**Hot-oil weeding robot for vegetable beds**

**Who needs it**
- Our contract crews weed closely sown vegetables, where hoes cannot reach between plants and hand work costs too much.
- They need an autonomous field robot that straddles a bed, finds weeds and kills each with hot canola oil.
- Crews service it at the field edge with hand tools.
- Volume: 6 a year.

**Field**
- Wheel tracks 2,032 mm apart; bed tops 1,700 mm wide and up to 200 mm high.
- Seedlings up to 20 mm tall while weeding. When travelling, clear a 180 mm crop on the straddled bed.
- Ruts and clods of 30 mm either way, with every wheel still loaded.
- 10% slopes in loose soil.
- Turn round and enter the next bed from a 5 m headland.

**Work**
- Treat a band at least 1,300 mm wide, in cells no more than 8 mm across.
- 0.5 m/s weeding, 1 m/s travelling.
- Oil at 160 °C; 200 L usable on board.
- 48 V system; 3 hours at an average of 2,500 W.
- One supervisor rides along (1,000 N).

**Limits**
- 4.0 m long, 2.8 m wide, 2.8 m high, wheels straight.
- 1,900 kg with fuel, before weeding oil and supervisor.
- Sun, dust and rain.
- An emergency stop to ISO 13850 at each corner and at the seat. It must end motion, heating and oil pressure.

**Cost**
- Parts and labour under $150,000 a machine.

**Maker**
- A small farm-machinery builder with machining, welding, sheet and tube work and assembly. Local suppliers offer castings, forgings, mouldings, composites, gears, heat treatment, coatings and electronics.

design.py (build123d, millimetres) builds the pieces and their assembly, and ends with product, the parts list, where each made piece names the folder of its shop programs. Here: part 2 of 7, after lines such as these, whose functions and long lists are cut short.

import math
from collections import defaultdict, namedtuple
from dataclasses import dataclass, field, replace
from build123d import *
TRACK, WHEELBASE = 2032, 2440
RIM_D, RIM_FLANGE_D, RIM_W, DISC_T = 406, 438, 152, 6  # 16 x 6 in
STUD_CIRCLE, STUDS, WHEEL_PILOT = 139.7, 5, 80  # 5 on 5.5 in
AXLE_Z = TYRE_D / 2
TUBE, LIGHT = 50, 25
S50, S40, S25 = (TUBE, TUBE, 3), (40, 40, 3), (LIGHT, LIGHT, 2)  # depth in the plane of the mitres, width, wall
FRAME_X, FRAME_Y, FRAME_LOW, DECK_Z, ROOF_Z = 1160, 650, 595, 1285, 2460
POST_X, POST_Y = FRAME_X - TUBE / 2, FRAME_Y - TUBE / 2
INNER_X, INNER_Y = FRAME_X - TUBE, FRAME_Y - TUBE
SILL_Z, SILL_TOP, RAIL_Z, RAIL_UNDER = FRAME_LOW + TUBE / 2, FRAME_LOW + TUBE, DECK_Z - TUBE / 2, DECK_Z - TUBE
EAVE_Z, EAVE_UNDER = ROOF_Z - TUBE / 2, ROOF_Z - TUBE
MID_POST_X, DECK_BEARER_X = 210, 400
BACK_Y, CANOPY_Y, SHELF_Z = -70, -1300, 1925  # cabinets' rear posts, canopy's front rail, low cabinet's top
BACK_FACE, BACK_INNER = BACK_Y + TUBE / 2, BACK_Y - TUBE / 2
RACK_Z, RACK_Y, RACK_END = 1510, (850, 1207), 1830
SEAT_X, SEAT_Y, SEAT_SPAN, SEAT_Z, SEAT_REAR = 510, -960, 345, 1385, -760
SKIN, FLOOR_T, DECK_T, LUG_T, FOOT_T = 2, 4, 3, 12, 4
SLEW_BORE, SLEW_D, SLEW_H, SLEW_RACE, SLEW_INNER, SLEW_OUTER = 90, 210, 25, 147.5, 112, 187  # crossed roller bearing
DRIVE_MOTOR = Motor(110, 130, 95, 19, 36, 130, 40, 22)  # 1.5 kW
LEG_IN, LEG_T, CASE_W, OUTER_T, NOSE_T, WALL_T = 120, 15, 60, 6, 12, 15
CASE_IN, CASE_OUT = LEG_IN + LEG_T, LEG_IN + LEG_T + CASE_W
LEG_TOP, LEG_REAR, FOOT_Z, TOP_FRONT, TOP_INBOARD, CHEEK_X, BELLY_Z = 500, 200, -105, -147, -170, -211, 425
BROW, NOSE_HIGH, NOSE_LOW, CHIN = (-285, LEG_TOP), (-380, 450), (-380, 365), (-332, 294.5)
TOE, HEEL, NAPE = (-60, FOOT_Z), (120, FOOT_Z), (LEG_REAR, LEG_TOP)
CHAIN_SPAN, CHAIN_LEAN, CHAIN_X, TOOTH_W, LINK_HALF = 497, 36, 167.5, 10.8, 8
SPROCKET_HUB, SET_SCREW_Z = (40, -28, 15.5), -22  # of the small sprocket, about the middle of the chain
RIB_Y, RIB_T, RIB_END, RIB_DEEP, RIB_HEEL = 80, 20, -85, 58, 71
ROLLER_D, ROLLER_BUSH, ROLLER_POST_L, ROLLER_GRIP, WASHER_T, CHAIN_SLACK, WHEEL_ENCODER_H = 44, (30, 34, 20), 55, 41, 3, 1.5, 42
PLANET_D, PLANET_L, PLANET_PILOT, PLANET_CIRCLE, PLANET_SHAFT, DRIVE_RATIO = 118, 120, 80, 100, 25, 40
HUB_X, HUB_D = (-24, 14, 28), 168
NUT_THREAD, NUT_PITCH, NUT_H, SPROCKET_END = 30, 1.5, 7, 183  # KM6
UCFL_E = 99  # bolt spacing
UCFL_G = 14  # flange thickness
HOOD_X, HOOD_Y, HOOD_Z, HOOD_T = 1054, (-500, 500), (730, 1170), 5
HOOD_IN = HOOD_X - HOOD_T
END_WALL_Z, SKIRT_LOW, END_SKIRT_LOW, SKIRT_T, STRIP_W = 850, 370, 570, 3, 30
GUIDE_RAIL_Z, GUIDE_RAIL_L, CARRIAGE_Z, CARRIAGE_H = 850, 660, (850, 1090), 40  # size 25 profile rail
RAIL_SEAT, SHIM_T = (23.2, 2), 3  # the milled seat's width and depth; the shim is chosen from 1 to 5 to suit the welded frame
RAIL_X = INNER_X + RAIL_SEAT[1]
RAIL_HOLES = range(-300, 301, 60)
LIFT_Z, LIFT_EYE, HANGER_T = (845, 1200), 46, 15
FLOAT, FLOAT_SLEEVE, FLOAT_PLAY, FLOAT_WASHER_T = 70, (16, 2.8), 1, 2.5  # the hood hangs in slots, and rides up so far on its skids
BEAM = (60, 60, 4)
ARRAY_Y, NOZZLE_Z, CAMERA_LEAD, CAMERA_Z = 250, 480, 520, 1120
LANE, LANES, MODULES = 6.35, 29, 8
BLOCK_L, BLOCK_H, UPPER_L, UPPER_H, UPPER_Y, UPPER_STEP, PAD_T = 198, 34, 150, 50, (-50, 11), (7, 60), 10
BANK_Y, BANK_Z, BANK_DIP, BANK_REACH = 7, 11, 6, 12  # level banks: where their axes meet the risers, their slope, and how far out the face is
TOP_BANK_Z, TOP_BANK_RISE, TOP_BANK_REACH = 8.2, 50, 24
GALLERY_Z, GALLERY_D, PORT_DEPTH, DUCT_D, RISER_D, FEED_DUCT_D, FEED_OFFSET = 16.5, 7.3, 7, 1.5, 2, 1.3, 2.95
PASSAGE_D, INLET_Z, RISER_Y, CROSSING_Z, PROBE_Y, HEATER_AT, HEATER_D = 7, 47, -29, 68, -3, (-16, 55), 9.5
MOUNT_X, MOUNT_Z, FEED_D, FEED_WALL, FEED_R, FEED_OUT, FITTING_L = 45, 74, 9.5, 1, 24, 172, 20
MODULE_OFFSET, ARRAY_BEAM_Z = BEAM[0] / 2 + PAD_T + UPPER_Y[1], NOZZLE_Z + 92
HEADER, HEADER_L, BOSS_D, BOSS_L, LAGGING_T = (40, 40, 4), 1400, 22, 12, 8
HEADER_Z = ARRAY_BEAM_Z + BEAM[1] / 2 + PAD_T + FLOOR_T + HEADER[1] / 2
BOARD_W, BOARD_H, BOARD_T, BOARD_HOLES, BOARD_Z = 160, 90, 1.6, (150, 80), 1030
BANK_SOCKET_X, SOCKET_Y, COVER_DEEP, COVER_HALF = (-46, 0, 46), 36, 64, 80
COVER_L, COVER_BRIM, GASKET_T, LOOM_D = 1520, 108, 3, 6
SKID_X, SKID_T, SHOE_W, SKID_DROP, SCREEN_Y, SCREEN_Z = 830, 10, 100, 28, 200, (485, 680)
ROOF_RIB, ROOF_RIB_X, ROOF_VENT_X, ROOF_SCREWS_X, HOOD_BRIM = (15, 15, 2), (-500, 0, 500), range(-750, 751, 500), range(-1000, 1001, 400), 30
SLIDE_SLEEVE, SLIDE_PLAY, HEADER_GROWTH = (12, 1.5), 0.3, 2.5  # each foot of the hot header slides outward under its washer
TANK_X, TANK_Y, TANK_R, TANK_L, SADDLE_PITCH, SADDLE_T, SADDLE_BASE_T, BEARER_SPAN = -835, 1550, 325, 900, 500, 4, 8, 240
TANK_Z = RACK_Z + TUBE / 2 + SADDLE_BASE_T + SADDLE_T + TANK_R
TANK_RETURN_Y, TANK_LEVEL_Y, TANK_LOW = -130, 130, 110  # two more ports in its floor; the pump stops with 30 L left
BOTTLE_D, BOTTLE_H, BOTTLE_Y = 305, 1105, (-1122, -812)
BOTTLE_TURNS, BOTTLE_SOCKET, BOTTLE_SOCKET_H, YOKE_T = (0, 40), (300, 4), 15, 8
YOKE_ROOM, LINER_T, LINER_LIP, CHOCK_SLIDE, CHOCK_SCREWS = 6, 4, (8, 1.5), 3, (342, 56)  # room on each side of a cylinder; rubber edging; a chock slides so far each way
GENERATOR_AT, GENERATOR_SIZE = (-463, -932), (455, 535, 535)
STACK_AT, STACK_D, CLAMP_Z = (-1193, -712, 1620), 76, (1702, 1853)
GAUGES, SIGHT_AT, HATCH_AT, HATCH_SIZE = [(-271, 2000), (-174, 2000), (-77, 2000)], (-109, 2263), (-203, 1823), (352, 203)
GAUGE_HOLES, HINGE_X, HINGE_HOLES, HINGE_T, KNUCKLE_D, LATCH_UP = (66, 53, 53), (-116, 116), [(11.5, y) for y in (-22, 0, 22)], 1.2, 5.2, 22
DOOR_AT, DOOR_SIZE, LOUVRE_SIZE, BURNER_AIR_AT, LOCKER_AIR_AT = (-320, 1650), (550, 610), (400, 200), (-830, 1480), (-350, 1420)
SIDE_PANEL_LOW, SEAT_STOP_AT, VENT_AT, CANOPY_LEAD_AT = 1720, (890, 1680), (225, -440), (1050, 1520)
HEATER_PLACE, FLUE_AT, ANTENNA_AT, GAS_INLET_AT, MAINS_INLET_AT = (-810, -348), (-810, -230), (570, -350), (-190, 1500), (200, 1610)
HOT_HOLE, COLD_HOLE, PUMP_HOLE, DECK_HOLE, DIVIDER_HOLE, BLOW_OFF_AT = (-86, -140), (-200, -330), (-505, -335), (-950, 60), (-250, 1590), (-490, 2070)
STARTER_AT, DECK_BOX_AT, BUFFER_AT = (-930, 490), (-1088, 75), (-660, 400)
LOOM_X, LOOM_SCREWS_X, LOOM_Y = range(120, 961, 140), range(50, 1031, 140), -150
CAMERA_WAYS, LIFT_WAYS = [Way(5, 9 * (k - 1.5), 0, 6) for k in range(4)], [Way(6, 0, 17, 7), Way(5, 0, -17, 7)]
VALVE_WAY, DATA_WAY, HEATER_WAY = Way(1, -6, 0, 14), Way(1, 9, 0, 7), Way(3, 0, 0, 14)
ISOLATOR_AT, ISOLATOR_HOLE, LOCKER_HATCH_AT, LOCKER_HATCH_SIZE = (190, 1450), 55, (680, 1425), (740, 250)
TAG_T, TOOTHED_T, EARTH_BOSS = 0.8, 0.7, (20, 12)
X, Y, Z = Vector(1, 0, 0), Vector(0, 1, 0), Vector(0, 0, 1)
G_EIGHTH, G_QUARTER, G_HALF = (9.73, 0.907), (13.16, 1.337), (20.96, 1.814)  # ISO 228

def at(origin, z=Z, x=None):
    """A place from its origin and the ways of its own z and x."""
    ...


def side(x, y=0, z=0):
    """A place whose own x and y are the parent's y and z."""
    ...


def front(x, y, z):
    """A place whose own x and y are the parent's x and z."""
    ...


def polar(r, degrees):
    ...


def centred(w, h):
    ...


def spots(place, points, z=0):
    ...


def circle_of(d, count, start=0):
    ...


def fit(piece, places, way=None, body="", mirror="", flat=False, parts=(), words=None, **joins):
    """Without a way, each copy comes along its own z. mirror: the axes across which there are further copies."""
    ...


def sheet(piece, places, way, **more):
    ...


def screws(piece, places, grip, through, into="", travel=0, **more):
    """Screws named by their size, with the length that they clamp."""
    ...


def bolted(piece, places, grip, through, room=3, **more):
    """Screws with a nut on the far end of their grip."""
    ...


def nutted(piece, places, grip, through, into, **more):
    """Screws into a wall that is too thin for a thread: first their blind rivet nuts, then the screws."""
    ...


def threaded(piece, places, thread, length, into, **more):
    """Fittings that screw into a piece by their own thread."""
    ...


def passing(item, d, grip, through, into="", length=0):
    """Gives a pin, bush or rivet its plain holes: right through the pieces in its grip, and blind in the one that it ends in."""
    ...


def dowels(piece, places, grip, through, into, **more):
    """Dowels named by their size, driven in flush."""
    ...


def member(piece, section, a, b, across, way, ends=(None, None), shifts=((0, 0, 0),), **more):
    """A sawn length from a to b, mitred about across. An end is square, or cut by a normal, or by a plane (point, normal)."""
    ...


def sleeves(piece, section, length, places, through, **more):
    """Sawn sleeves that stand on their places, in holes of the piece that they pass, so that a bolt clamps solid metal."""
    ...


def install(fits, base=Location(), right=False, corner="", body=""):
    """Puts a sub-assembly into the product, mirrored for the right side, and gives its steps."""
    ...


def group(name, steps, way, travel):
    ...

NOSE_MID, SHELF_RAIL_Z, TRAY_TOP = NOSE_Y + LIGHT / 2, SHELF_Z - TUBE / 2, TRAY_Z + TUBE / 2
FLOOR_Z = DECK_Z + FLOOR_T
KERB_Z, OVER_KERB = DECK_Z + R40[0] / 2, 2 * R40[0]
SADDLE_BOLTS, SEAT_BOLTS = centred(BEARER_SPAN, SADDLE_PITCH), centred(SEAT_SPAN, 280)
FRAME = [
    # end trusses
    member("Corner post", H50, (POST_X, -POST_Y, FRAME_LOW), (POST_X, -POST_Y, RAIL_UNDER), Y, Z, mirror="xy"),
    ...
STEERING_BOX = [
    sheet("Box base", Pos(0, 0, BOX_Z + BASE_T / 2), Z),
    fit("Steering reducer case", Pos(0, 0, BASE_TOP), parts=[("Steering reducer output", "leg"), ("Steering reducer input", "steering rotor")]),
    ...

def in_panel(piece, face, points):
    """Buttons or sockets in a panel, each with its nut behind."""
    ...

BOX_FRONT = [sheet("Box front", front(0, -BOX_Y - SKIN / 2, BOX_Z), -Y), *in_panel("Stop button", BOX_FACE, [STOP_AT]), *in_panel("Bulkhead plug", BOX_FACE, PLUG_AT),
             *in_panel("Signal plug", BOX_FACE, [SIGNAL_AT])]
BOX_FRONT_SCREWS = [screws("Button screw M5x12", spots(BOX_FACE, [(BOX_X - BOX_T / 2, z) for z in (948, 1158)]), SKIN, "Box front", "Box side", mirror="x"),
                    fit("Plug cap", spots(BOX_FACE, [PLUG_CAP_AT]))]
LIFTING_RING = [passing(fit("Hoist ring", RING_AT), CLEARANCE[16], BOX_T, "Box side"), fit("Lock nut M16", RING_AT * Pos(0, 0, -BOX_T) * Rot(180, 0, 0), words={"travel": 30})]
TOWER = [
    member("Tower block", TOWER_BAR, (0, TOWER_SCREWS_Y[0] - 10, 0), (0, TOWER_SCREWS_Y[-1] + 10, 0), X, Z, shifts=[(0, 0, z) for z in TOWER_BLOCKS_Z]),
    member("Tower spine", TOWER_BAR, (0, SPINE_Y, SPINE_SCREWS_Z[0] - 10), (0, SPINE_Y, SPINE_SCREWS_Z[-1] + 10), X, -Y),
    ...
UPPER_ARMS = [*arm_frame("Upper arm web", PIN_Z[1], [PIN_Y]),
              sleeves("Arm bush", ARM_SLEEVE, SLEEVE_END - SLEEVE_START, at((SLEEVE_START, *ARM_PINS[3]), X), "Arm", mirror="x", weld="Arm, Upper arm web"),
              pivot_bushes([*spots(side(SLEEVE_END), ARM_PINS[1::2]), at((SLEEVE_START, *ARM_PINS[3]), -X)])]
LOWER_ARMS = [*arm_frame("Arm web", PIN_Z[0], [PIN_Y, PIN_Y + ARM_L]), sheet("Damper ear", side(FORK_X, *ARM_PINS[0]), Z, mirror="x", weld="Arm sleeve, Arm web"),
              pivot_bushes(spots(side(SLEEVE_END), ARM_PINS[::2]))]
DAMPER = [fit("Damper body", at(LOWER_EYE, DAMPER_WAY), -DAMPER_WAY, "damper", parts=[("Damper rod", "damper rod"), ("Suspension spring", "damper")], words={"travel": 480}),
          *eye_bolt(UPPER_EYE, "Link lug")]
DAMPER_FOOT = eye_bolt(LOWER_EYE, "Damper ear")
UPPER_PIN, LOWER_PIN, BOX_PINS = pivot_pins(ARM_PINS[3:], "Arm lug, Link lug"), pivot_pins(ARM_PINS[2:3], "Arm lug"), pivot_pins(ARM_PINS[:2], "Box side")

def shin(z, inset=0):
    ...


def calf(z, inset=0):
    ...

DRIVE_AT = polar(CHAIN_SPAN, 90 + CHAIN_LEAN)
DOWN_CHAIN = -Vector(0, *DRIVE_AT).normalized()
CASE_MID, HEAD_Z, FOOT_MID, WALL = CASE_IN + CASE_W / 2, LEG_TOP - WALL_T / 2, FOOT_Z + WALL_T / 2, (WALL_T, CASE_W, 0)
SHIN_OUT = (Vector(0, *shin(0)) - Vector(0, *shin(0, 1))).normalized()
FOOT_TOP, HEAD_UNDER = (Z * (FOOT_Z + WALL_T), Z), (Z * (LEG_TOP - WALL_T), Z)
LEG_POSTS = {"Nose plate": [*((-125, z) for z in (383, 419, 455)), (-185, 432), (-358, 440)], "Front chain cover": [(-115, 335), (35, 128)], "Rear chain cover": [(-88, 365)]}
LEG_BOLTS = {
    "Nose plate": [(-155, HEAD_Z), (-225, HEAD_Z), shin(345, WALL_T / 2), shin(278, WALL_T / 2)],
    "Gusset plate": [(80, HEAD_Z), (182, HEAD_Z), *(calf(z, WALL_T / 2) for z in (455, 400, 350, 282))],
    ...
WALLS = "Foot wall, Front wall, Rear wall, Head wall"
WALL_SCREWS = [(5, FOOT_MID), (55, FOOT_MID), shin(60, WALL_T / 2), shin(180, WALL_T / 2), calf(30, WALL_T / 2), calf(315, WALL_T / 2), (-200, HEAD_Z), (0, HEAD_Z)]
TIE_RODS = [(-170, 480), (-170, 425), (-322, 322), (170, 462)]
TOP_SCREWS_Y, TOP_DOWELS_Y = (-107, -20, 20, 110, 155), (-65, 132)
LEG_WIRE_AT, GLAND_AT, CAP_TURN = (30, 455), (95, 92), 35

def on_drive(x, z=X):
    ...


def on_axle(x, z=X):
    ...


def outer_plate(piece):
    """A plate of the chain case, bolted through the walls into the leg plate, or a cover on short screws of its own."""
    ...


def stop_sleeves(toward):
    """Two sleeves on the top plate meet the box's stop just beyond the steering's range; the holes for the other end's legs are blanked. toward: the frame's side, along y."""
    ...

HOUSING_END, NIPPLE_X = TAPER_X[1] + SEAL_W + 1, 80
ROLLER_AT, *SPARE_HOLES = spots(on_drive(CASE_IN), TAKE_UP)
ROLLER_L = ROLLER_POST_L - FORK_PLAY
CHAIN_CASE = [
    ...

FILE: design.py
    fit("Shaft seal", on_axle(HOUSING_END, -X), X, press="Hub housing"),
    fit("Wheel sprocket", on_axle(CHAIN_X), body="wheel"),
    fit("Axle nut", on_axle(SPROCKET_END), body="wheel"),
    fit("Drive reducer case", on_drive(LEG_IN), -X, parts=[("Drive reducer output", "sprocket"), ("Drive reducer input", "drive rotor")]),
    screws("Cap screw M10x30", spots(on_drive(CASE_IN), circle_of(PLANET_CIRCLE, 4, 45)), LEG_T, "Leg plate", "Drive reducer case"),
    fit("Drive motor stator", on_drive(LEG_IN - PLANET_L, -X), parts=[("Drive motor rotor", "drive rotor"), ("Drive motor brake", ""), ("Drive motor encoder", "")]),
    screws("Cap screw M8x20", spots(on_drive(LEG_IN - PLANET_L - 10, -X), circle_of(DRIVE_MOTOR.circle, 4, 45)), 10, "Drive motor stator", "Drive reducer case"),
    fit("Drive sprocket", on_drive(CHAIN_X), body="sprocket"),
    fit("Set screw M6x8", at(Vector(CHAIN_X + SET_SCREW_Z, *DRIVE_AT) - DOWN_CHAIN * (PLANET_SHAFT / 2 + 8), -DOWN_CHAIN, X), body="sprocket", words={"travel": 15}),
    screws("Set screw M12x12", SPARE_HOLES, 0, "", "Leg plate"),
    fit("Drive chain", on_drive(CHAIN_X), flat=True, words={"in_place": "opened"}),
    # A free roller on the strand that is slack going forward; as the chain wears, its post changes places with the next blanking screw
    fit("Roller bush", ROLLER_AT),
    fit("Tension roller", ROLLER_AT, press="Roller bush"),
    fit("Roller bush", ROLLER_AT * Pos(0, 0, ROLLER_L - ROLLER_BUSH[2])),
    fit("Roller post", ROLLER_AT),
    screws("Cap screw M12x55", ROLLER_AT * Pos(0, 0, ROLLER_GRIP), ROLLER_GRIP, "", "Leg plate"),
    sheet("Leg rib", front(0, RIB_Y, LEG_TOP), -X, mirror="y"),
    screws("Cap screw M12x35", [side(CASE_IN, RIB_Y, LEG_TOP - drop) for drop in (26, 59)], LEG_T, "Leg plate", "Leg rib", mirror="y"),
    threaded("Cable gland", at((LEG_IN, *LEG_WIRE_AT), -X), (12, 1.5), 6, "Leg plate", words={"travel": 30}),
    member("Foot wall", WALL, (CASE_MID, TOE[0], FOOT_MID), (CASE_MID, HEEL[0], FOOT_MID), X, X, ((Vector(0, *TOE), SHIN_OUT), (Vector(0, *HEEL), X.cross(Vector(0, *NAPE) - Vector(0, *HEEL))))),
    member("Front wall", WALL, (CASE_MID, *shin(360, WALL_T / 2)), (CASE_MID, *shin(0, WALL_T / 2)), X, X, (None, FOOT_TOP)),
    member("Rear wall", WALL, (CASE_MID, *calf(0, WALL_T / 2)), (CASE_MID, *calf(400, WALL_T / 2)), X, X, (FOOT_TOP, HEAD_UNDER)),
    member("Head wall", WALL, (CASE_MID, BROW[0] + 10, HEAD_Z), (CASE_MID, LEG_REAR - 2, HEAD_Z), X, X),
    screws("Cap screw M6x30", [at((LEG_IN, *p), -X) for p in WALL_SCREWS], LEG_T, "Leg plate", WALLS),
    threaded("Case spacer", spots(side(CASE_IN), [p for posts in LEG_POSTS.values() for p in posts]), (6, 1), 10, "Leg plate"),
    *(f for piece in LEG_BOLTS for f in outer_plate(piece)),
    fit("Flange bearing housing", at((CASE_OUT + NOSE_T, *DRIVE_AT), X, Z), parts=[("Flange bearing outer ring", ""), ("Flange bearing inner ring", "sprocket")]),
    screws("Cap screw M14x25", spots(at((CASE_OUT + NOSE_T + UCFL_G, *DRIVE_AT), X, Z), circle_of(UCFL_E, 2)), UCFL_G, "", "Nose plate"),
    fit("Wheel encoder", side(CASE_OUT + OUTER_T) * Rot(0, 0, CAP_TURN), parts=[("Wheel encoder hub", "wheel")]),
    screws("Cap screw M4x40", spots(side(CASE_OUT + OUTER_T + 34) * Rot(0, 0, CAP_TURN), circle_of(64, 2)), 34, "Wheel encoder", "Hub plate"),
    threaded("Cable gland", side(CASE_OUT + OUTER_T, *GLAND_AT), (12, 1.5), 6, "Hub plate"),
    sheet("Top plate", Pos(0, 0, LEG_TOP + LEG_T / 2), Z),
    screws("Button screw M8x30", [Pos(x, y, LEG_TOP + LEG_T) for x in (LEG_IN + LEG_T / 2, CASE_MID) for y in TOP_SCREWS_Y], LEG_T, "Top plate", "Leg plate, Head wall"),
    dowels("Dowel 8x30", [Pos(LEG_IN + LEG_T / 2, y, LEG_TOP + LEG_T) for y in TOP_DOWELS_Y], LEG_T, "Top plate", "Leg plate"),  # reamed through both plates once they are screwed together
    screws("Cap screw M10x70", [at((x, RIB_Y, LEG_TOP - RIB_DEEP), -Z) for x in (-70, 0, 70)], RIB_DEEP, "Leg rib", "Top plate", mirror="y"),
]
LEG_SCREWS = [screws("Cap screw M8x40", spots(at((0, 0, LEG_TOP), -Z), circle_of(SLEW_INNER, 12, 15)), LEG_T + 5, "Top plate, Kingpin", "Slewing bearing inner ring")]
HOUSING = [  # TIG welded
    sheet("Housing cheek", side(CHEEK_X - SKIN / 2), -X),
    sheet("Housing nose", side((CHEEK_X + CASE_OUT - 1) / 2), X, weld="Housing cheek"),
    sheet("Housing belly", side((CHEEK_X + LEG_IN - 1) / 2), X, weld="Housing cheek"),
    sheet("Housing strip", Pos((CHEEK_X + TOP_INBOARD - 1) / 2, 0, LEG_TOP + SKIN / 2), X, weld="Housing cheek"),
]
NOSE_GAP, LASHING_AT = SKIN + 0.5, at((CASE_MID, *shin(240)), SHIN_OUT, X.cross(SHIN_OUT))
HOUSING_SCREWS = [
    screws("Button screw M6x12", [at((CHEEK_X - SKIN, y, z), -X) for y, z in TIE_RODS], SKIN, "Housing cheek", "Tie rod"),
    fit("Lashing ring", LASHING_AT),
    screws("Cap screw M8x16", spots(LASHING_AT, [(-24, 0), (24, 0)], FOOT_T), FOOT_T, "Lashing ring", "Front wall"),
    screws("Button screw M6x12", at((CASE_MID, *shin(312, -NOSE_GAP)), SHIN_OUT), NOSE_GAP, "Housing nose", "Front wall"),
]
HUB = [fit("Wheel hub", on_axle(0), body="wheel"), screws("Cap screw M12x45", spots(on_axle(HUB_X[2]), circle_of(STUD_CIRCLE, STUDS)), 0, "", "Wheel hub", body="wheel")]
HUB_NUT = [fit("Axle nut", on_axle(HUB_X[0], -X), body="wheel")]
WHEEL = [fit("Wheel rim", on_axle(0), body="wheel"), fit("Tyre", side(0), body="wheel", flat=True, words={"in_place": "opened"}, press="Wheel rim")]
WHEEL_NUTS = [fit("Wheel nut M12", spots(on_axle(HUB_X[1] - DISC_T, -X), circle_of(STUD_CIRCLE, STUDS)), body="wheel")]
CORNERS = {"front right": (-1, -1), "front left": (1, -1), "rear right": (-1, 1), "rear left": (1, 1)}


def corner_places(corner):
    """The ground under a corner, and its box's place. The boxes are alike and face away from the frame; the legs are handed and all face forward."""
    sx, sy = CORNERS[corner]
    ground = Pos(sx * TRACK / 2, sy * WHEELBASE / 2)
    return ground, ground * Rot(0, 0, 180 * (sy > 0))


def tower_steps():
    return [step for corner, (_, sy) in CORNERS.items() for step in group(f"{corner} tower", install(TOWER, corner_places(corner)[1]), Y * sy, 300)]


def corner_steps(corner):
    (sx, sy), (ground, box) = CORNERS[corner], corner_places(corner)
    inboard = X * -sx

    def on_leg(fits):
        return install(fits, ground * Pos(0, 0, AXLE_Z), sx < 0, corner, "leg")

    def on_box(fits, body="box", handed=False):
        return install(fits, box, handed and sx * sy > 0, corner, body)

    module = [*on_box(STEERING_BOX), *on_box(LIFTING_RING, handed=True),
              *group(f"{corner} box front", on_box(BOX_FRONT), Y * sy, 200), *on_box(BOX_FRONT_SCREWS),
              *group(f"{corner} chain case", on_leg(CHAIN_CASE + stop_sleeves(-sy)), -Z, 300), *on_leg(LEG_SCREWS),
              *group(f"{corner} housing", on_leg(HOUSING), inboard, 600), *on_leg(HOUSING_SCREWS),
              *group(f"{corner} hub", on_leg(HUB), inboard, 300), *on_leg(HUB_NUT),
              *group(f"{corner} shod wheel", on_leg(WHEEL), inboard, 500), *on_leg(WHEEL_NUTS)]
    return [*group(f"{corner} upper arms", on_box(UPPER_ARMS, "upper arms"), Y * sy, 300), *on_box(UPPER_PIN, "frame", True), *on_box(DAMPER, "frame", True),
            *group(f"{corner} lower arms", on_box(LOWER_ARMS, "lower arms"), -Z, 150), *on_box(LOWER_PIN, "frame", True), *on_box(DAMPER_FOOT, "lower arms", True),
            *group(f"{corner} module", module, Y * sy, 900), *on_box(BOX_PINS, handed=True)]


# ================================================================ layout: spray module, about the middle of its nozzle face
Bank = namedtuple("Bank", "root out reach")
BANKS = [Bank(Vector(0, -BANK_Y, BANK_Z), Vector(0, *polar(1, 180 + BANK_DIP)), BANK_REACH),
         Bank(Vector(0, BANK_Y, BANK_Z), Vector(0, *polar(1, -BANK_DIP)), BANK_REACH),
         Bank(Vector(0, 0, TOP_BANK_Z), Vector(0, *polar(1, TOP_BANK_RISE)), TOP_BANK_REACH)]
VALVES = [BANKS[k % 3]._replace(root=BANKS[k % 3].root + X * ((k - LANES // 2) * LANE)) for k in range(LANES)]
BLOCK_SCREWS = [(k * LANE, -13.5) for k in (-9.5, -3.5, 2.5, 8.5)]  # between the ports of the outer bank
UPPER_TOP, EARTH_X, KEEPER_T, KEEPER_L = BLOCK_H + UPPER_H, -25, 1.5, 12
KEEPER_AT = (UPPER_L / 2, HEATER_AT[0] - KEEPER_L, HEATER_AT[1])  # a screw holds the cartridge by its mounting tab
LIMIT_AT, LIMIT_H = (25, -30, UPPER_TOP), 18  # the block's own cut-out opens 10 K under the valves' rating
VALVE_PORTS = [at(v.root + v.out * v.reach, v.out, X * -math.copysign(1, v.out.Y)) for v in VALVES]

SPRAY_MODULE = [
    fit("Valve block", Pos(0, 0, 0)),
    fit("Gallery plug", at((BLOCK_L / 2, 0, GALLERY_Z), X), mirror="x"),
    fit("Nozzle", [at((v.root.X, v.root.Y, 0), -Z) for v in VALVES], words={"travel": 20}),  # with thread sealant for 200 C
    fit("Solenoid valve", VALVE_PORTS, words={"travel": 40}),  # screwed in bare, by its hexagon
    fit("Valve coil", VALVE_PORTS, words={"travel": 40}),
    fit("Block seal", Pos(0, PROBE_Y, BLOCK_H - 0.6)),
    fit("Heater block", Pos(0, 0, 0)),
    fit("Cap screw M4x40", [at((x, y, 0), -Z) for x, y in BLOCK_SCREWS], words={"travel": 50}),
    fit("Passage plug", [Pos(0, RISER_Y, UPPER_TOP), front(0, UPPER_Y[0], CROSSING_Z)]),
    fit("Temperature probe", Pos(0, PROBE_Y, UPPER_TOP)),
    fit("Limit thermostat", Pos(*LIMIT_AT)),
    fit("Cartridge heater", side(UPPER_L / 2, *HEATER_AT)),
    fit("Cap screw M6x12", side(*KEEPER_AT) * Pos(0, 0, KEEPER_T)),
    fit("Tube fitting", front(0, UPPER_Y[0], INLET_Z)),
    fit("Toothed washer M6", Pos(EARTH_X, HEATER_AT[0], UPPER_TOP)),
    fit("Earth tag", at((EARTH_X, HEATER_AT[0], UPPER_TOP + TOOTHED_T), Z, -X)),
    fit("Cap screw M6x12", Pos(EARTH_X, HEATER_AT[0], UPPER_TOP + TOOTHED_T + TAG_T)),
]
MODULE_X = [(k - (MODULES - 1) / 2) * LANES * LANE for k in range(MODULES)]
MODULE_SIDES = [Pos(x, ARRAY_Y, 0) * Rot(0, 0, 180 * (k % 2)) for k, x in enumerate(MODULE_X)]  # before and behind the beam in turn

# ================================================================ layout: hood
HOOD_MID, CAMERA_Y = sum(HOOD_Y) / 2, ARRAY_Y - CAMERA_LEAD
CAMERA_BEAM_Y, CAMERA_X = CAMERA_Y + BEAM[0], [(k - 1.5) * 2 * LANES * LANE for k in range(4)]
HEADER_FOOT_X, BEAM_TOP = HEADER_L / 2 + 25, ARRAY_BEAM_Z + BEAM[1] / 2
BOARD_Y, HOOD_BOX_X, LAMP_SCREWS_X = HOOD_Y[1] - 10, (85, 370), (-360, 360)
COVER_Y = HOOD_Y[1] - SKIN - GASKET_T
COVER_WAY_Y, COVER_SCREWS = COVER_Y - COVER_DEEP / 2, [(x, BOARD_Z + dz) for x in range(-735, 736, 210) for dz in (-95, 95)]
BOARD_SCREWS = [(x + dx, BOARD_Z + dz) for x in MODULE_X for dx, dz in centred(*BOARD_HOLES)]
STRIP_Z, END_STRIP_Z, LAMP_Z, HEADER_INLET_X = HOOD_Z[0] + STRIP_W / 2, END_WALL_Z + STRIP_W / 2, 940, -650
HEADER_TOP_X = (HEADER_INLET_X, 370, -HEADER_INLET_X)  # oil in, pressure sensor, oil back
HOOD_TURNS = [Pos(0, HOOD_MID, 0) * Rot(0, 0, a) for a in (0, 180)]
HOOD_HALF = (HOOD_Y[1] - HOOD_Y[0]) / 2
CAMERA_SCREWS_X = [x + dx for x in CAMERA_X for dx in (-18, 18)]
ROOF_WAYS = [(LOOM_X[w.hole], LOOM_Y) for w in (VALVE_WAY, HEATER_WAY, CAMERA_WAYS[0])]  # plumb under the locker's holes, so that the looms slide through as the hood moves


def earthed(place, stud, piece):
    """An earth tag and a toothed washer on a welded boss, whose face stays bare."""
    d, h = EARTH_BOSS
    return [member(stud, (d, 0), (0, 0, 0), (0, 0, h), Y, None, shifts=[place], weld=piece), fit("Toothed washer M6", place * Pos(0, 0, h), words={"travel": 20}),
            fit("Earth tag", place * Pos(0, 0, h + TOOTHED_T), words={"travel": 20}), screws("Cap screw M6x12", place * Pos(0, 0, h + TOOTHED_T + TAG_T), TOOTHED_T + TAG_T, "", stud)]


HOOD = [  # TIG welded
    member("Array beam", BEAM, (-HOOD_IN, ARRAY_Y, ARRAY_BEAM_Z), (HOOD_IN, ARRAY_Y, ARRAY_BEAM_Z), Z, Z),
    sleeves("Array beam sleeve", (16, 3.5), BEAM[0], [*(front(x + s * MOUNT_X, ARRAY_Y + BEAM[0] / 2, NOZZLE_Z + MOUNT_Z) for x in MODULE_X for s in (-1, 1)),
                                                      *(Pos(s * HEADER_FOOT_X, ARRAY_Y, BEAM_TOP - BEAM[1]) for s in (-1, 1))], "Array beam", weld="Array beam"),
    sheet("Hood side", side(HOOD_X - HOOD_T / 2, 0, HOOD_Z[0]), X, mirror="x", weld="Array beam"),
    member("Camera beam", BEAM, (-HOOD_IN, CAMERA_BEAM_Y, CAMERA_Z), (HOOD_IN, CAMERA_BEAM_Y, CAMERA_Z), Z, Z, weld="Hood side"),
    sleeves("Camera beam sleeve", (12, 2.5), BEAM[0], [*(front(x, CAMERA_BEAM_Y + BEAM[0] / 2, CAMERA_Z) for x in CAMERA_SCREWS_X),
                                                       *(Pos(x, CAMERA_BEAM_Y, CAMERA_Z - BEAM[1] / 2) for x in LAMP_SCREWS_X)], "Camera beam", weld="Camera beam"),
    sheet("Hood front", side(0, HOOD_Y[0], END_WALL_Z), -Y, weld="Hood side"),
    sheet("Hood back", side(0, HOOD_Y[1], END_WALL_Z), Y, weld="Hood side"),
    sheet("Skid", side(SKID_X, ARRAY_Y, NOZZLE_Z), -Z, mirror="x", weld="Array beam"),
    sheet("Skid shoe", side(SKID_X, ARRAY_Y, NOZZLE_Z), -Z, mirror="x", weld="Skid"),
    fit("Clinch nut M5", [at((x, HOOD_Y[1], z), Y) for x, z in COVER_SCREWS], press="Hood back"),
    fit("Board standoff", spots(front(0, HOOD_Y[1], 0), BOARD_SCREWS), Y, press="Hood back"),
    fit("Valve driver board", [front(x, BOARD_Y, BOARD_Z) for x in MODULE_X]),
    fit("Cap screw M3x6", spots(front(0, BOARD_Y - BOARD_T, 0), BOARD_SCREWS), words={"travel": 20}),
    sheet("Cover gasket", front(0, COVER_Y + GASKET_T / 2, BOARD_Z), -Y),
]
BOARD_COVER = [  # TIG welded; each grommet is laid round its loom after the plug has passed the hole
    sheet("Board cover", side(0, COVER_Y, BOARD_Z), -Y),
    sheet("Board cover end", side((COVER_L + HOOD_T) / 2, COVER_Y, BOARD_Z), X, mirror="x", weld="Board cover"),
    fit("Cover grommet", [Pos(x, COVER_WAY_Y, BOARD_Z + COVER_HALF) for x in MODULE_X], snap="Board cover"),
    fit("Cover grommet", [at((x + dx, COVER_WAY_Y, BOARD_Z - COVER_HALF), -Z) for x in MODULE_X for dx in BANK_SOCKET_X], snap="Board cover"),
]

HOOD_GEAR = [
    screws("Button screw M5x12", spots(front(0, COVER_Y - SKIN, 0), COVER_SCREWS), SKIN + GASKET_T, "Board cover, Cover gasket", travel=120),
    fit("Camera", [Pos(x, CAMERA_Y, CAMERA_Z) for x in CAMERA_X], Z),
    screws("Cap screw M6x70", [at((x, CAMERA_BEAM_Y + BEAM[0] / 2, CAMERA_Z), Y) for x in CAMERA_SCREWS_X], BEAM[0], "", "Camera"),
    fit("Bed lamp", [at((0, HOOD_Y[0] + SKIN, LAMP_Z), Y), at((0, CAMERA_BEAM_Y, CAMERA_Z - BEAM[1] / 2), -Z)], -Z),
    screws("Button screw M6x12", [front(x, HOOD_Y[0], LAMP_Z) for x in LAMP_SCREWS_X], SKIN, "Hood front", "Bed lamp"),
    screws("Cap screw M6x70", [Pos(x, CAMERA_BEAM_Y, CAMERA_Z + BEAM[1] / 2) for x in LAMP_SCREWS_X], BEAM[1], "", "Bed lamp"),
    *earthed(at((HOOD_BOX_X[1] + 130, CAMERA_BEAM_Y + BEAM[0] / 2, CAMERA_Z), Y, -Z), "Hood earth boss", "Camera beam"),
    fit("Module pad", Pos(HEADER_FOOT_X, ARRAY_Y, BEAM_TOP), mirror="x"),
]
HEADER_PORTS = [*(p * front(0, -HEADER[0] / 2, HEADER_Z) for p in MODULE_SIDES), *(Pos(x, ARRAY_Y, HEADER_Z + HEADER[1] / 2) for x in HEADER_TOP_X)]
OIL_HEADER = [  # TIG welded
    member("Oil header", HEADER, (-HEADER_L / 2, ARRAY_Y, HEADER_Z), (HEADER_L / 2, ARRAY_Y, HEADER_Z), Z, Z),
    sheet("Header cap", side((HEADER_L + FLOOR_T) / 2, ARRAY_Y, HEADER_Z), X, mirror="x", weld="Oil header"),
    sheet("Header foot", Pos(HEADER_FOOT_X, ARRAY_Y, BEAM_TOP + PAD_T + FLOOR_T / 2), -Z, mirror="x", weld="Oil header"),
    replace(member("Header boss", (BOSS_D, 0), (0, 0, 0), (0, 0, BOSS_L), Y, None, shifts=HEADER_PORTS, weld="Oil header"), shank=(10, 0, 0, HEADER[2], ["Oil header"], [])),
    threaded("Tube fitting", [p * Pos(0, 0, BOSS_L) for p in HEADER_PORTS[:-2]], G_QUARTER, 9, "Header boss"),
    threaded("Pressure sensor", HEADER_PORTS[-2] * Pos(0, 0, BOSS_L), G_QUARTER, 9, "Header boss"),
    threaded("Return valve", HEADER_PORTS[-1] * Pos(0, 0, BOSS_L), G_QUARTER, 9, "Header boss"),  # what isn't sprayed runs on through it to the pump, and keeps the header hot
    fit("Header lagging", Pos(0, ARRAY_Y, HEADER_Z), words={"in_place": "wound"}, tie="Oil header"),
]
SLIDE_TOP = BEAM_TOP + PAD_T + FLOOR_T + SLIDE_PLAY
HEADER_BOLTS = [
    sleeves("Slide sleeve", SLIDE_SLEEVE, FLOOR_T + SLIDE_PLAY, Pos(HEADER_FOOT_X, ARRAY_Y, BEAM_TOP + PAD_T), "", mirror="x"),
    fit("Large washer M8", Pos(HEADER_FOOT_X, ARRAY_Y, SLIDE_TOP), mirror="x"),
    *bolted("Cap screw M8x90", Pos(HEADER_FOOT_X, ARRAY_Y, SLIDE_TOP + SKIN), SLIDE_TOP + SKIN - BEAM_TOP + BEAM[1], "", mirror="x"),
]
MODULE_PAD = [fit("Module pad", front(MOUNT_X, -BEAM[0] / 2, NOZZLE_Z + MOUNT_Z), mirror="x")]
MODULE_FIXING = [
    *bolted("Cap screw M8x150", front(MOUNT_X, UPPER_Y[0] - MODULE_OFFSET, NOZZLE_Z + MOUNT_Z), MODULE_OFFSET - UPPER_Y[0] + BEAM[0] / 2, "", mirror="x"),
    fit("Feed tube", side(0, 0, HEADER_Z), -Y, crimp="Tube fitting"),  # the nuts swage their ferrules onto it
]
SKIRTS = [
    # Two screens and the skids box the spray modules in against the wind
    *(fit("Wind screen", at((0, ARRAY_Y + s * SCREEN_Y, 0), X * s, Y * s), words={"path": [(0, s * 30, 0), (0, 0, -320)]}) for s in (1, -1)),
    screws("Button screw M5x16", [at((SKID_X, ARRAY_Y + s * (SCREEN_Y + SKIN), z), Y * s) for s in (-1, 1) for z in (SCREEN_Z[0] + 30, SCREEN_Z[1] - 30)], SKIN, "Wind screen", "Skid", mirror="x"),
    fit("Side skirt", [p * side(HOOD_X + SKIRT_T / 2, 0, STRIP_Z) for p in HOOD_TURNS]),
    fit("Side skirt strip", [p * side(HOOD_X + SKIRT_T + SKIN / 2, 0, STRIP_Z) for p in HOOD_TURNS]),
    *bolted("Button screw M5x20", [p * side(HOOD_X + SKIRT_T + SKIN, y, STRIP_Z) for p in HOOD_TURNS for y in (-450, -150, 150, 450)], SKIN + SKIRT_T + HOOD_T, "Side skirt strip, Side skirt, Hood side"),
    fit("End skirt", [p * front(0, -HOOD_HALF - SKIRT_T / 2, END_STRIP_Z) for p in HOOD_TURNS]),
    fit("End skirt strip", [p * front(0, -HOOD_HALF - SKIRT_T - SKIN / 2, END_STRIP_Z) for p in HOOD_TURNS]),
    *bolted("Button screw M5x16", [p * front(x, -HOOD_HALF - SKIRT_T - SKIN, END_STRIP_Z) for p in HOOD_TURNS for x in range(-1000, 1001, 400)], 2 * SKIN + SKIRT_T, "End skirt strip, End skirt, Hood front, Hood back"),
]
GUIDES = [
    fit("Guide rail", at((RAIL_X, 0, GUIDE_RAIL_Z), -X, Z), mirror="x", parts=[("Lower guide carriage", "hood"), ("Upper guide carriage", "hood")]),
    *(replace(screws("Cap screw M6x25", [at((RAIL_X - 13, 0, GUIDE_RAIL_Z + dz), -X) for dz in RAIL_HOLES[k::2]], 13, "", "Guide post", mirror="x"), words={"travel": 200, **words})
      for k, words in enumerate(({}, {"aside": {f"{which} guide carriage-{n}": (0, 0, -RAIL_HOLES.step) for which in ("Lower", "Upper") for n in (1, 2)}}))),
]
SLIDER_T, CARRIAGE_HOLES = RAIL_X - CARRIAGE_H - SHIM_T - HOOD_X, centred(35, 35)
LIFT = [
    *(sheet(piece, side(s * x, 0, sum(CARRIAGE_Z) / 2), Y, body="hood", words={"path": [(0, 300, 0), (s * 15, 0, 0), (0, 0, -800)]})
      for piece, x in (("Slider bar", HOOD_X + SHIM_T + SLIDER_T / 2), ("Slider shim", HOOD_X + SHIM_T / 2)) for s in (1, -1)),
    screws("Cap screw M6x30", [at((HOOD_IN, dy, z + dz), -X) for z in CARRIAGE_Z for dy, dz in CARRIAGE_HOLES], RAIL_X - CARRIAGE_H - HOOD_IN, "Hood side, Slider shim, Slider bar", body="hood", mirror="x"),
    *(fit("Lift actuator", side(s * (HOOD_X + LIFT_EYE / 2), BACK_Y, LIFT_Z[1]), parts=[("Lift actuator rod", "lift rods")], words={"path": [(0, -200, 0), (s * 8, 0, 0), (0, 0, -780)]}) for s in (1, -1)),
    *(replace(screws("Cap screw M10x60", at((s * HOOD_X, BACK_Y, LIFT_Z[1]), X * -s), LIFT_EYE, "", "Lift hanger"), words={"path": [(-s * 65, 0, 0), (0, -200, 0), (s * 400, 0, 0)]}) for s in (1, -1)),
    # Each rod's bolt clamps a sleeve and a washer to its eye, and leaves the hood's side free to rise between them
    sleeves("Float sleeve", FLOAT_SLEEVE, HOOD_T + FLOAT_PLAY, at((HOOD_X, BACK_Y, LIFT_Z[0]), -X), "", body="lift rods", mirror="x"),
    fit("Large washer M10", at((HOOD_IN - FLOAT_PLAY, BACK_Y, LIFT_Z[0]), -X), body="lift rods", mirror="x", words={"travel": 20}),
    *[replace(f, body="lift rods") for f in bolted("Cap screw M10x70", at((HOOD_IN - FLOAT_PLAY - FLOAT_WASHER_T, BACK_Y, LIFT_Z[0]), -X), FLOAT_WASHER_T + FLOAT_PLAY + HOOD_T + LIFT_EYE, "", mirror="x")],
]


def roof_steps():
    under, top, rib_end, rib_z = HOOD_Z[1], HOOD_Z[1] + SKIN, HOOD_HALF - HOOD_BRIM - 5, HOOD_Z[1] - ROOF_RIB[0] / 2
    nuts, bolts = nutted("Button screw M5x12", [Pos(x, s * (HOOD_HALF - 18), top) for x in ROOF_SCREWS_X for s in (-1, 1)], SKIN, "Hood roof", "Hood front, Hood back")
    roof = [sheet("Hood roof", Pos(0, 0, under + SKIN / 2), Z),
            member("Roof rib", ROOF_RIB, (0, -rib_end, rib_z), (0, rib_end, rib_z), X, -Z, shifts=[(x, 0, 0) for x in ROOF_RIB_X], weld="Hood roof"),  # TIG, in stitches
            *(f for x in ROOF_VENT_X for f in louvre(at((x, ARRAY_Y, under), -Z), "Hood roof")),
            fit("Brush grommet", spots(Location(), ROOF_WAYS, top), snap="Hood roof"),
            fit("Hose grommet", Pos(*HOT_HOLE, top), snap="Hood roof")]
    return [*install([nuts], body="hood"), *group("hood roof", install(roof, body="hood"), Z, 300), *install([bolts], body="hood")]


def hood_steps():
    boxes = [f for name, x in zip(("Fuse box", "Junction box"), HOOD_BOX_X) for f in mounted(name, at((x, CAMERA_BEAM_Y + BEAM[0] / 2, CAMERA_Z), Y), "Camera beam", way=Z)]
    steps = [*install(HOOD, body="hood"), *group("board cover", install(BOARD_COVER, body="hood"), -Y, 300), *install(HOOD_GEAR + boxes, body="hood"),
             *group("header", install(OIL_HEADER, body="hood"), Z, 700), *install(HEADER_BOLTS, body="hood")]
    for k, place in enumerate(MODULE_SIDES):
        steps += [*install(MODULE_PAD, place, body="hood"),
                  *group(f"spray module {k + 1}", install(SPRAY_MODULE, place * Pos(0, -MODULE_OFFSET, NOZZLE_Z), body="hood"), Y * (1 if k % 2 else -1), 900),
                  *install(MODULE_FIXING, place, body="hood")]
    return [*install(GUIDES), *group("spray hood", steps + install(SKIRTS, body="hood") + roof_steps(), -Z, 800), *install(LIFT)]


# ================================================================ layout: plant, electrics, panels and fittings
Unit = namedtuple("Unit", "size feet sockets fins", defaults=(0, 0))  # a bought unit's size over its foot plate, its screws, and what its lid carries
UNITS = {
    "Oil heater": Unit((540, 470, 900), centred(520, 400)), "Oil pump": Unit((380, 170, 190), centred(356, 146)),
    "Oil filter": Unit((150, 150, 330), centred(126, 126)), "Accumulator": Unit((190, 190, 380), centred(166, 166)),
    "Battery": Unit((560, 400, 260), centred(540, 340), 3), "Charger": Unit((220, 340, 130), centred(200, 280), 2, 10), "Vision computer": Unit((240, 260, 110), centred(220, 200), 6, 12),
    "Motor controller": Unit((120, 150, 48), circle_of(104, 2), 3, 6), "Power converter": Unit((220, 130, 65), circle_of(204, 2), 10, 10),
    "Battery isolator": Unit((110, 72, 55), circle_of(94, 2), 2), "Safety relay": Unit((190, 110, 70), circle_of(174, 2), 14), "Main contactor": Unit((140, 90, 70), circle_of(124, 2), 5),
    "Timing controller": Unit((190, 120, 45), circle_of(174, 2), 9), "Heater controller": Unit((240, 130, 70), circle_of(224, 2), 4, 8),
    "Pump control box": Unit((300, 170, 340), centred(280, 120)), "Junction box": Unit((150, 80, 80), circle_of(134, 2)),
    "Vent hood": Unit((380, 300, 182), centred(364, 260)), "Radio case": Unit((400, 240, 122), centred(384, 180)),
    "Stop contactor": Unit((200, 70, 70), circle_of(184, 2), 7), "Fuse box": Unit((140, 80, 80), circle_of(124, 2)), "Buffer vessel": Unit((190, 190, 330), centred(166, 166)),
}
SHELF_TOP, WALL_Y = SHELF_Z + DECK_T, -FRAME_Y - SKIN
CABINET_FACE, CABINET_BACK = front(0, WALL_Y, 0), at((0, BACK_FACE + SKIN, 0), Y, -X)
LOCKER_BACK = at((LOCKER_HATCH_AT[0], BACK_FACE + DECK_T, LOCKER_HATCH_AT[1]), Y)
EDGE = 15  # panel screws stand so far off the middle of a tube that two panels share


def mounted(piece, places, on, way=None, travel=0):
    """A bought unit with the screws through its feet."""
    item = fit(piece, places, way)
    nuts, bolts = nutted("Cap screw M6x16", [s for p in item.places for s in spots(p, UNITS[piece].feet, FOOT_T)], FOOT_T, piece, on, travel=travel)
    return [nuts, item, bolts]


def panel(piece, place, way, heads, into, **words):
    nuts, bolts = nutted("Button screw M5x12", heads, SKIN, piece, into)
    return [nuts, sheet(piece, place, way, words=words), bolts]


def louvre(place, on):
    nuts, bolts = nutted("Button screw M5x12", spots(place, centred(LOUVRE_SIZE[0] - 24, LOUVRE_SIZE[1] - 24), SKIN), SKIN, "Louvre vent", on)
    return [nuts, fit("Louvre vent", place), bolts]


def hinge_rivets(leaf, through, grip, body=""):
    heads = [p * Pos(leaf * x, y, HINGE_T) for p in HINGES for x, y in HINGE_HOLES]
    return passing(fit("Long rivet" if grip > SKIN else "Short rivet", heads, body=body, words={"travel": 15}, stake=through.split(", ")[-1]), RIVET_D + 0.1, HINGE_T + grip, through)


HATCH_FACE, HINGE_Z, HATCH_OPEN, RIVET_D = WALL_Y - SKIN, HATCH_AT[1] + HATCH_SIZE[1] / 2 + 0.5, 175, 3.2
HINGES = [at((HATCH_AT[0] + x, HATCH_FACE, HINGE_Z), -Y, -Z) for x in HINGE_X]
LATCH_AT, LATCH_THREAD, LATCH_FLATS = at((HATCH_AT[0], HATCH_FACE, HATCH_AT[1] - HATCH_SIZE[1] / 2 + LATCH_UP), -Y, -Z), (16, 1), 13.5
HATCH = [
    sheet("Cabinet hatch", front(HATCH_AT[0], WALL_Y - SKIN / 2, HATCH_AT[1]), -Y, body="hatch"),
    sheet("Hinge packer", [p * Pos(0, 0, -SKIN / 2) for p in HINGES], -Y),
    fit("Hinge fixed leaf", HINGES, parts=[("Hinge moving leaf", "hatch")]),
    hinge_rivets(-1, "Hinge packer, Cabinet front panel", 2 * SKIN),
    hinge_rivets(1, "Cabinet hatch", SKIN, "hatch"),
    fit("Latch barrel", LATCH_AT, body="hatch", parts=[("Latch knob", "latch")]),
    fit("Latch nut", LATCH_AT, Y, "hatch", words={"travel": 30}),
    fit("Latch cam", LATCH_AT, Y, "latch", words={"travel": 30}),
]
COWL_AT = Pos(*FLUE_AT, ROOF_Z + SKIN)
COWL_NUTS, COWL_SCREWS = nutted("Button screw M5x12", spots(COWL_AT, circle_of(200, 4, 45), SKIN), SKIN, "Flue cowl", "Cabinet roof")
DOOR_FACE = at((DOOR_AT[0], BACK_FACE + SKIN, DOOR_AT[1]), Y)
HEATER_PORTS = {"in": (148, 300), "out": (-122, 520), "relief": (-40, 560), "gas": (-200, 120)}
HEATER_FACE = Pos(*HEATER_PLACE, FLOOR_Z) * side(264)
ACCUMULATOR_AT, CROSS_Z, CROSS_ARM = (-210, -470), 376, 32  # with a cross on its neck
LOCKER_SCREWS_Y = [(BACK_INNER - INNER_Y) / 2 + k * 170 for k in (-1, 0, 1)]
LOOM_NUTS, LOOM_SCREWS = nutted("Button screw M5x16", [Pos(x, LOOM_Y, FLOOR_Z + GASKET_T + SKIN) for x in LOOM_SCREWS_X], GASKET_T + SKIN, "Loom seal plate, Loom seal", "Battery floor")

SUCTION_ELBOW = [fit("Suction elbow", at((*COLD_HOLE, DECK_Z), -Z, -X)), fit("Suction elbow nut", Pos(*COLD_HOLE, FLOOR_Z))]  # from below, before the hood goes in
PLANT = [
    *panel("Cabinet divider", side(-(TUBE + SKIN) / 2), Y,
           [at((-TUBE / 2 - SKIN, y, z), -X) for y, z in [*((y, z) for y in (-POST_Y, BACK_Y) for z in (1500, 1700, 2030, 2360)), *((y, z) for y in LOCKER_SCREWS_Y for z in (KERB_Z + FLOOR_T, SHELF_RAIL_Z))]],
           "Centre front post, Centre rear post, Divider kerb, Cabinet tie"),
    fit("Divider grommet", at((-TUBE / 2 - SKIN, *DIVIDER_HOLE), -X), words={"travel": 50}, snap="Cabinet divider"),
    LOOM_NUTS, sheet("Loom seal", Pos(0, 0, FLOOR_Z + GASKET_T / 2), Z), sheet("Loom seal plate", Pos(0, 0, FLOOR_Z + GASKET_T + SKIN / 2), Z), LOOM_SCREWS,
    fit("Floor grommet", Pos(*PUMP_HOLE, FLOOR_Z), snap="Heater floor"),
    fit("Hot grommet", Pos(*HOT_HOLE, FLOOR_Z), snap="Heater floor"),
    fit("Deck grommet", Pos(*DECK_HOLE, DECK_Z + DECK_T), snap="Rear deck"),
    *mounted("Oil heater", Pos(*HEATER_PLACE, FLOOR_Z), "Heater floor"),
    *mounted("Oil pump", Pos(-330, -200, FLOOR_Z), "Heater floor"),
    *mounted("Oil filter", Pos(-410, -470, FLOOR_Z), "Heater floor"),
    *mounted("Accumulator", Pos(*ACCUMULATOR_AT, FLOOR_Z), "Heater floor"),
    # The relief valve sits on the heater's coil, where nothing can shut it off; the dump valve empties the accumulator whenever its coil is dead
    threaded("Flow switch", HEATER_FACE * Pos(*HEATER_PORTS["in"]), G_HALF, 12, "Oil heater", words={"travel": 30}),
    threaded("Relief valve", HEATER_FACE * Pos(*HEATER_PORTS["relief"]), G_HALF, 12, "Oil heater", words={"travel": 30}),
    threaded("Dump valve", at((ACCUMULATOR_AT[0] - CROSS_ARM, ACCUMULATOR_AT[1], FLOOR_Z + CROSS_Z), -X), G_QUARTER, 9, "Accumulator", words={"travel": 30}),
    *mounted("Motor controller", [front(110 + 130 * k, BACK_FACE, 1785) for k in range(8)], "Gear plate"),
    *(f for name, x in (("Main contactor", 110), ("Power converter", 300), ("Safety relay", 515), ("Heater controller", 740), ("Timing controller", 965))
      for f in mounted(name, front(x, BACK_FACE, 1630), "Gear plate")),
    *mounted("Stop contactor", front(140, BACK_FACE, 1525), "Gear plate"),
    *mounted("Battery isolator", front(ISOLATOR_AT[0], BACK_FACE, ISOLATOR_AT[1]), "Gear plate"),
    *earthed(front(275, BACK_FACE, 1530), "Frame earth boss", "Gear plate"),
    *mounted("Battery", Pos(320, -400, FLOOR_Z), "Battery floor", way=X, travel=OVER_KERB),
    *mounted("Charger", Pos(725, -420, FLOOR_Z), "Battery floor", way=X, travel=OVER_KERB),
    *mounted("Vision computer", Pos(970, -440, FLOOR_Z), "Battery floor", way=X, travel=OVER_KERB),
    *mounted("Buffer vessel", Pos(*BUFFER_AT, DECK_Z + DECK_T), "Rear deck"),
    *mounted("Pump control box", Pos(*STARTER_AT, DECK_Z + DECK_T), "Rear deck"),
    *mounted("Junction box", Pos(*DECK_BOX_AT, DECK_Z + DECK_T) * Rot(0, 0, 90), "Rear deck", way=-X),  # beyond the swing of the control box's door
]
PANELS = [
    *panel("Cabinet front panel", front(0, WALL_Y + SKIN / 2, 0), -X,
           spots(CABINET_FACE, [*((EDGE - POST_X, z) for z in (1420, 1660, 1980, 2300)), *((-EDGE, z) for z in (1420, 1622, 1676, 2244, 2298, 2352)), *((x, EAVE_Z - EDGE) for x in (-950, -570, -190))]),
           "Cabinet front post, Centre front post, Front eave", path=[(0, -3, 0), (-20, 0, 0), (0, 0, 1250)]),
    *HATCH,
    fit("Large gauge", spots(CABINET_FACE, GAUGES[:1]), clamp="Cabinet front panel"),
    fit("Panel gauge", spots(CABINET_FACE, GAUGES[1:]), clamp="Cabinet front panel"),
    fit("Sight port", spots(CABINET_FACE, [SIGHT_AT]), clamp="Cabinet front panel"),
    *panel("Cabinet side panel", side(-FRAME_X - SKIN / 2), -X,
           [at((-FRAME_X - SKIN, y, z), -X) for y, z in [*((y, z) for y in (-POST_Y + EDGE, BACK_Y) for z in (1750, 1950, 2150, 2350)), (-340, EAVE_Z - EDGE)]], "Cabinet front post, Cabinet rear post, Right eave"),
    *panel("Cabinet rear panel", front(0, BACK_FACE + SKIN / 2, 0), Y, spots(CABINET_BACK, [(x, z) for x in (POST_X - EDGE, EDGE) for z in (1440, 1700, 2000)] + [(x, EAVE_Z - EDGE) for x in (190, 950)]),
           "Cabinet rear post, Centre rear post, Rear eave", path=[(0, 20, 0), (100, 0, 0), (0, 0, 1300)]),
    *panel("Service door", DOOR_FACE * Pos(0, 0, SKIN / 2), Y,  # for pump, filter and accumulator
           spots(DOOR_FACE, [(s * (DOOR_SIZE[0] / 2 - 12), k * (DOOR_SIZE[1] / 2 - 12)) for k in (-1, 0, 1) for s in (-1, 1)], SKIN), "Cabinet rear panel"),
    *louvre(at((BURNER_AIR_AT[0], BACK_FACE + SKIN, BURNER_AIR_AT[1]), Y, -X), "Cabinet rear panel"),
    fit("Blow off grommet", at((BLOW_OFF_AT[0], BACK_FACE + SKIN, BLOW_OFF_AT[1]), Y), snap="Cabinet rear panel"),
    *panel("Locker front panel", front(0, WALL_Y + SKIN / 2, 0), X, spots(CABINET_FACE, [(x, z) for x in (EDGE, POST_X - EDGE) for z in (1400, 1515, 1630)] + [(x, z) for x in (200, 570, 940) for z in (KERB_Z, SHELF_RAIL_Z - EDGE)]),
           "Centre front post, Canopy front post, Shelf rail, Locker kerb", path=[(0, -2, 0), (0, 0, 96), (0, -700, 0)]),
    fit("Panel grommet", spots(CABINET_FACE, [GAS_INLET_AT]), snap="Cabinet front panel"),
    fit("Mains grommet", spots(CABINET_FACE, [MAINS_INLET_AT]), snap="Locker front panel"),
    fit("Lead grommet", spots(CABINET_FACE, [CANOPY_LEAD_AT]), snap="Locker front panel"),
    *in_panel("Stop button", CABINET_FACE, [SEAT_STOP_AT]),
    *panel("Locker side panel", side(FRAME_X + SKIN / 2), X,
           spots(side(FRAME_X + SKIN), [*((y, z) for y in (-POST_Y, BACK_Y) for z in (1350, 1610, 1860)), *((y, z) for y in LOCKER_SCREWS_Y for z in (RAIL_Z, SHELF_RAIL_Z))]),
           "Canopy front post, Canopy rear post, Locker side rail, Cabinet tie"),
    *louvre(side(FRAME_X + SKIN, *LOCKER_AIR_AT), "Locker side panel"),
    *panel("Locker hatch", LOCKER_BACK * Pos(0, 0, SKIN / 2), Y, spots(LOCKER_BACK, [(k * (LOCKER_HATCH_SIZE[0] / 2 - 12), s * (LOCKER_HATCH_SIZE[1] / 2 - 12)) for k in (-1, 0, 1) for s in (-1, 1)], SKIN), "Gear plate"),
    *mounted("Vent hood", Pos(*VENT_AT, SHELF_TOP), "Locker shelf"),
    *mounted("Radio case", Pos(705, -470, SHELF_TOP), "Locker shelf"),
    *panel("Cabinet roof", Pos(0, 0, ROOF_Z + SKIN / 2), Z, [Pos(x, y, ROOF_Z + SKIN) for x in (-1080, -580, -80) for y in (-POST_Y, BACK_Y)], "Front eave, Rear eave"),
    COWL_NUTS, fit("Flue cowl", COWL_AT), COWL_SCREWS,
    *panel("Canopy roof", Pos(0, 0, ROOF_Z + SKIN / 2), Z, [Pos(x, y, ROOF_Z + SKIN) for x in (80, 570, 1060) for y in (CANOPY_Y, -POST_Y, BACK_Y)], "Canopy front rail, Front eave, Rear eave"),
]

SADDLE_R = TANK_R + SADDLE_T
SADDLE_KNEE = polar(SADDLE_R, -45)
SADDLE = [  # about the tank's axis
    sheet("Saddle base", Pos(0, 0, -SADDLE_R - SADDLE_BASE_T / 2), Z),
    member("Saddle leg", S40, (SADDLE_KNEE[0], 0, -SADDLE_R), (SADDLE_KNEE[0], 0, SADDLE_KNEE[1]), Y, Z, (None, X - Z), mirror="x", weld="Saddle base"),
    sheet("Saddle band", front(0, 0, 0), Z, weld="Saddle base, Saddle leg"),
]
SADDLE_PLACES = [Pos(TANK_X, TANK_Y + s * SADDLE_PITCH / 2, TANK_Z) for s in (-1, 1)]
STRAP_Z, STRAP_W, STRAP_X = (1098, 1150), 35, MID_POST_X + TUBE / 2
BAND_END = (SADDLE_KNEE[0] + S40[0] / 2, -308)
ROOF_GEAR = {"Display": (440, -1190), "Tablet cradle": (740, -1190), "Canopy junction box": (170, -1180)}
LAMP_X, EXTINGUISHER_AT = 585, (POST_X + 8, -FRAME_Y, 1400)
PENDANT_AT, TIED = (SEAT_X, SEAT_Y - 30, SEAT_Z + 127.2), {"in_place": "tied"}  # the straps are laid round and ratcheted tight
FITTING_NUTS, (TANK_STRAP_SCREWS, CYLINDER_STRAP_SCREWS, EXTINGUISHER_SCREWS, LIGHT_BAR_SCREWS) = zip(
    nutted("Button screw M6x16", [p * at((s * (BAND_END[0] + SKIN), 0, BAND_END[1]), X * s) for p in SADDLE_PLACES for s in (-1, 1)], SKIN, "", "Saddle leg"),
    nutted("Button screw M6x16", [side(STRAP_X + SKIN, -POST_Y, z) for z in STRAP_Z], SKIN, "", "Mid post", mirror="x"),
    nutted("Button screw M6x16", [front(EXTINGUISHER_AT[0], -FRAME_Y - DECK_T, EXTINGUISHER_AT[2] + dz) for dz in (-15, 305)], DECK_T, "Fire extinguisher", "Canopy front post"),
    nutted("Cap screw M6x16", spots(front(LAMP_X, CANOPY_Y - TUBE / 2 - FOOT_T, EAVE_Z), circle_of(900, 2)), FOOT_T, "Light bar", "Canopy front rail"))

CHOCK_AT = Pos(0, sum(BOTTLE_Y) / 2, TRAY_TOP - YOKE_T / 2)
FRONT_CYLINDER, REAR_CYLINDER = (fit("Propane cylinder", Pos(0, y, SILL_TOP + FLOOR_T) * Rot(0, 0, a), words={"path": [(0, 0, BOTTLE_SOCKET_H + 3), (0, -700, 0)]}, rests="Cradle floor")
                                 for y, a in zip(BOTTLE_Y, BOTTLE_TURNS))

FITTINGS = [
    *FITTING_NUTS,
    screws("Cap screw M8x60", spots(at((TANK_X, TANK_Y, RACK_Z - TUBE / 2), -Z), SADDLE_BOLTS), TUBE, "", "Saddle base"),
    fit("Oil tank", Pos(TANK_X, TANK_Y, TANK_Z), parts=[("Tank lid", "")], rests="Saddle band"),
    fit("Tank strap", [p * at((0, 0, 0), -Y, -X) for p in SADDLE_PLACES], words=TIED, tie="Oil tank"),
    TANK_STRAP_SCREWS,
    fit("Tank valve", at((TANK_X, TANK_Y, TANK_Z - TANK_R - 8), -Z)),
    fit("Tank check valve", at((TANK_X, TANK_Y + TANK_RETURN_Y, TANK_Z - TANK_R - 8), -Z), words={"travel": 120}),
    fit("Level switch", at((TANK_X, TANK_Y + TANK_LEVEL_Y, TANK_Z - TANK_R - 8), -Z), words={"travel": TANK_LOW + 30}),
    fit("Yoke liner", Pos(0, BOTTLE_Y[1] + LINER_T - YOKE_ROOM, TRAY_TOP + YOKE_T / 2), -Y, glue="Cylinder yoke"),
    REAR_CYLINDER,
    sheet("Cylinder chock", CHOCK_AT, -Y, mirror="x"),
    fit("Large washer M8", spots(CHOCK_AT * Rot(180, 0, 0), centred(*CHOCK_SCREWS), YOKE_T / 2), words={"travel": 20}),
    screws("Cap screw M8x20", spots(CHOCK_AT * Rot(180, 0, 0), centred(*CHOCK_SCREWS), YOKE_T / 2 + SKIN), YOKE_T + SKIN, "", "Cylinder yoke"),
    sheet("Chock liner", Pos(0, BOTTLE_Y[0], TRAY_TOP - YOKE_T / 2), -Y, mirror="x", glue="Cylinder chock"),
    FRONT_CYLINDER,
    fit("Rear cylinder strap", Pos(0, BOTTLE_Y[1], STRAP_Z[1]), words=TIED, tie="Propane cylinder"),
    fit("Front cylinder strap", Pos(0, BOTTLE_Y[0], STRAP_Z[0]), words=TIED, tie="Propane cylinder"),
    CYLINDER_STRAP_SCREWS,
    fit("Generator", Pos(*GENERATOR_AT, TRAY_TOP + DECK_T), -Y, parts=[("Generator right cover", ""), ("Generator left cover", ""), ("Generator panel", "")]),
    screws("Cap screw M8x20", spots(at((*GENERATOR_AT, TRAY_TOP), -Z), centred(360, 370)), DECK_T, "Generator tray", "Generator"),
    fit("Exhaust stack", Pos(*STACK_AT), -X),
    fit("Stack clamp", [Pos(*STACK_AT[:2], z) for z in CLAMP_Z], -X, clamp="Exhaust stack"),
    fit("Lock nut M8", [side(STACK_AT[0] + STACK_D / 2 + FLOOR_T, STACK_AT[1] + s * (STACK_D + 8) / 2, z) for z in CLAMP_Z for s in (-1, 1)], words={"travel": 30}),
    fit("Seat", Pos(SEAT_X, SEAT_Y, SEAT_Z), -Y),
    screws("Hex bolt M8x35", spots(at((SEAT_X, SEAT_Y, SEAT_Z - LIGHT), -Z), SEAT_BOLTS), LIGHT, "", "Seat"),
    fit("Drive pendant", Pos(*PENDANT_AT), rests="Seat"),
    fit("Fire extinguisher", Pos(*EXTINGUISHER_AT), -Y),
    EXTINGUISHER_SCREWS,
    fit("Light bar", front(LAMP_X, CANOPY_Y - TUBE / 2, EAVE_Z)),
    LIGHT_BAR_SCREWS,
    *(f for name, (x, y) in ROOF_GEAR.items() for f in (fit(name, Pos(x, y, ROOF_Z), -Z), screws("Button screw M5x12", spots(Pos(x, y, ROOF_Z + SKIN), circle_of(50, 2)), SKIN, "Canopy roof", name))),
    fit("Satellite antenna", Pos(*ANTENNA_AT, ROOF_Z + SKIN)),
    screws("Button screw M5x12", spots(at((*ANTENNA_AT, ROOF_Z), -Z), circle_of(60, 2)), SKIN, "Canopy roof", "Satellite antenna"),
]

ORDER = [*install(FRAME), *tower_steps(), *install(SUCTION_ELBOW), *hood_steps(), *(step for corner in CORNERS for step in corner_steps(corner)), *install(PLANT), *install(PANELS),
         *(step for k, place in enumerate(SADDLE_PLACES) for step in group(f"saddle {k + 1}", install(SADDLE, place), Z, 500)), *install(FITTINGS)]

# ================================================================ features that many pieces share
Drilling = namedtuple("Drilling", "at along d depth thread thread_depth pointed sink seat", defaults=(None, 0, True, 0, False))  # seat: blind, reamed to its floor
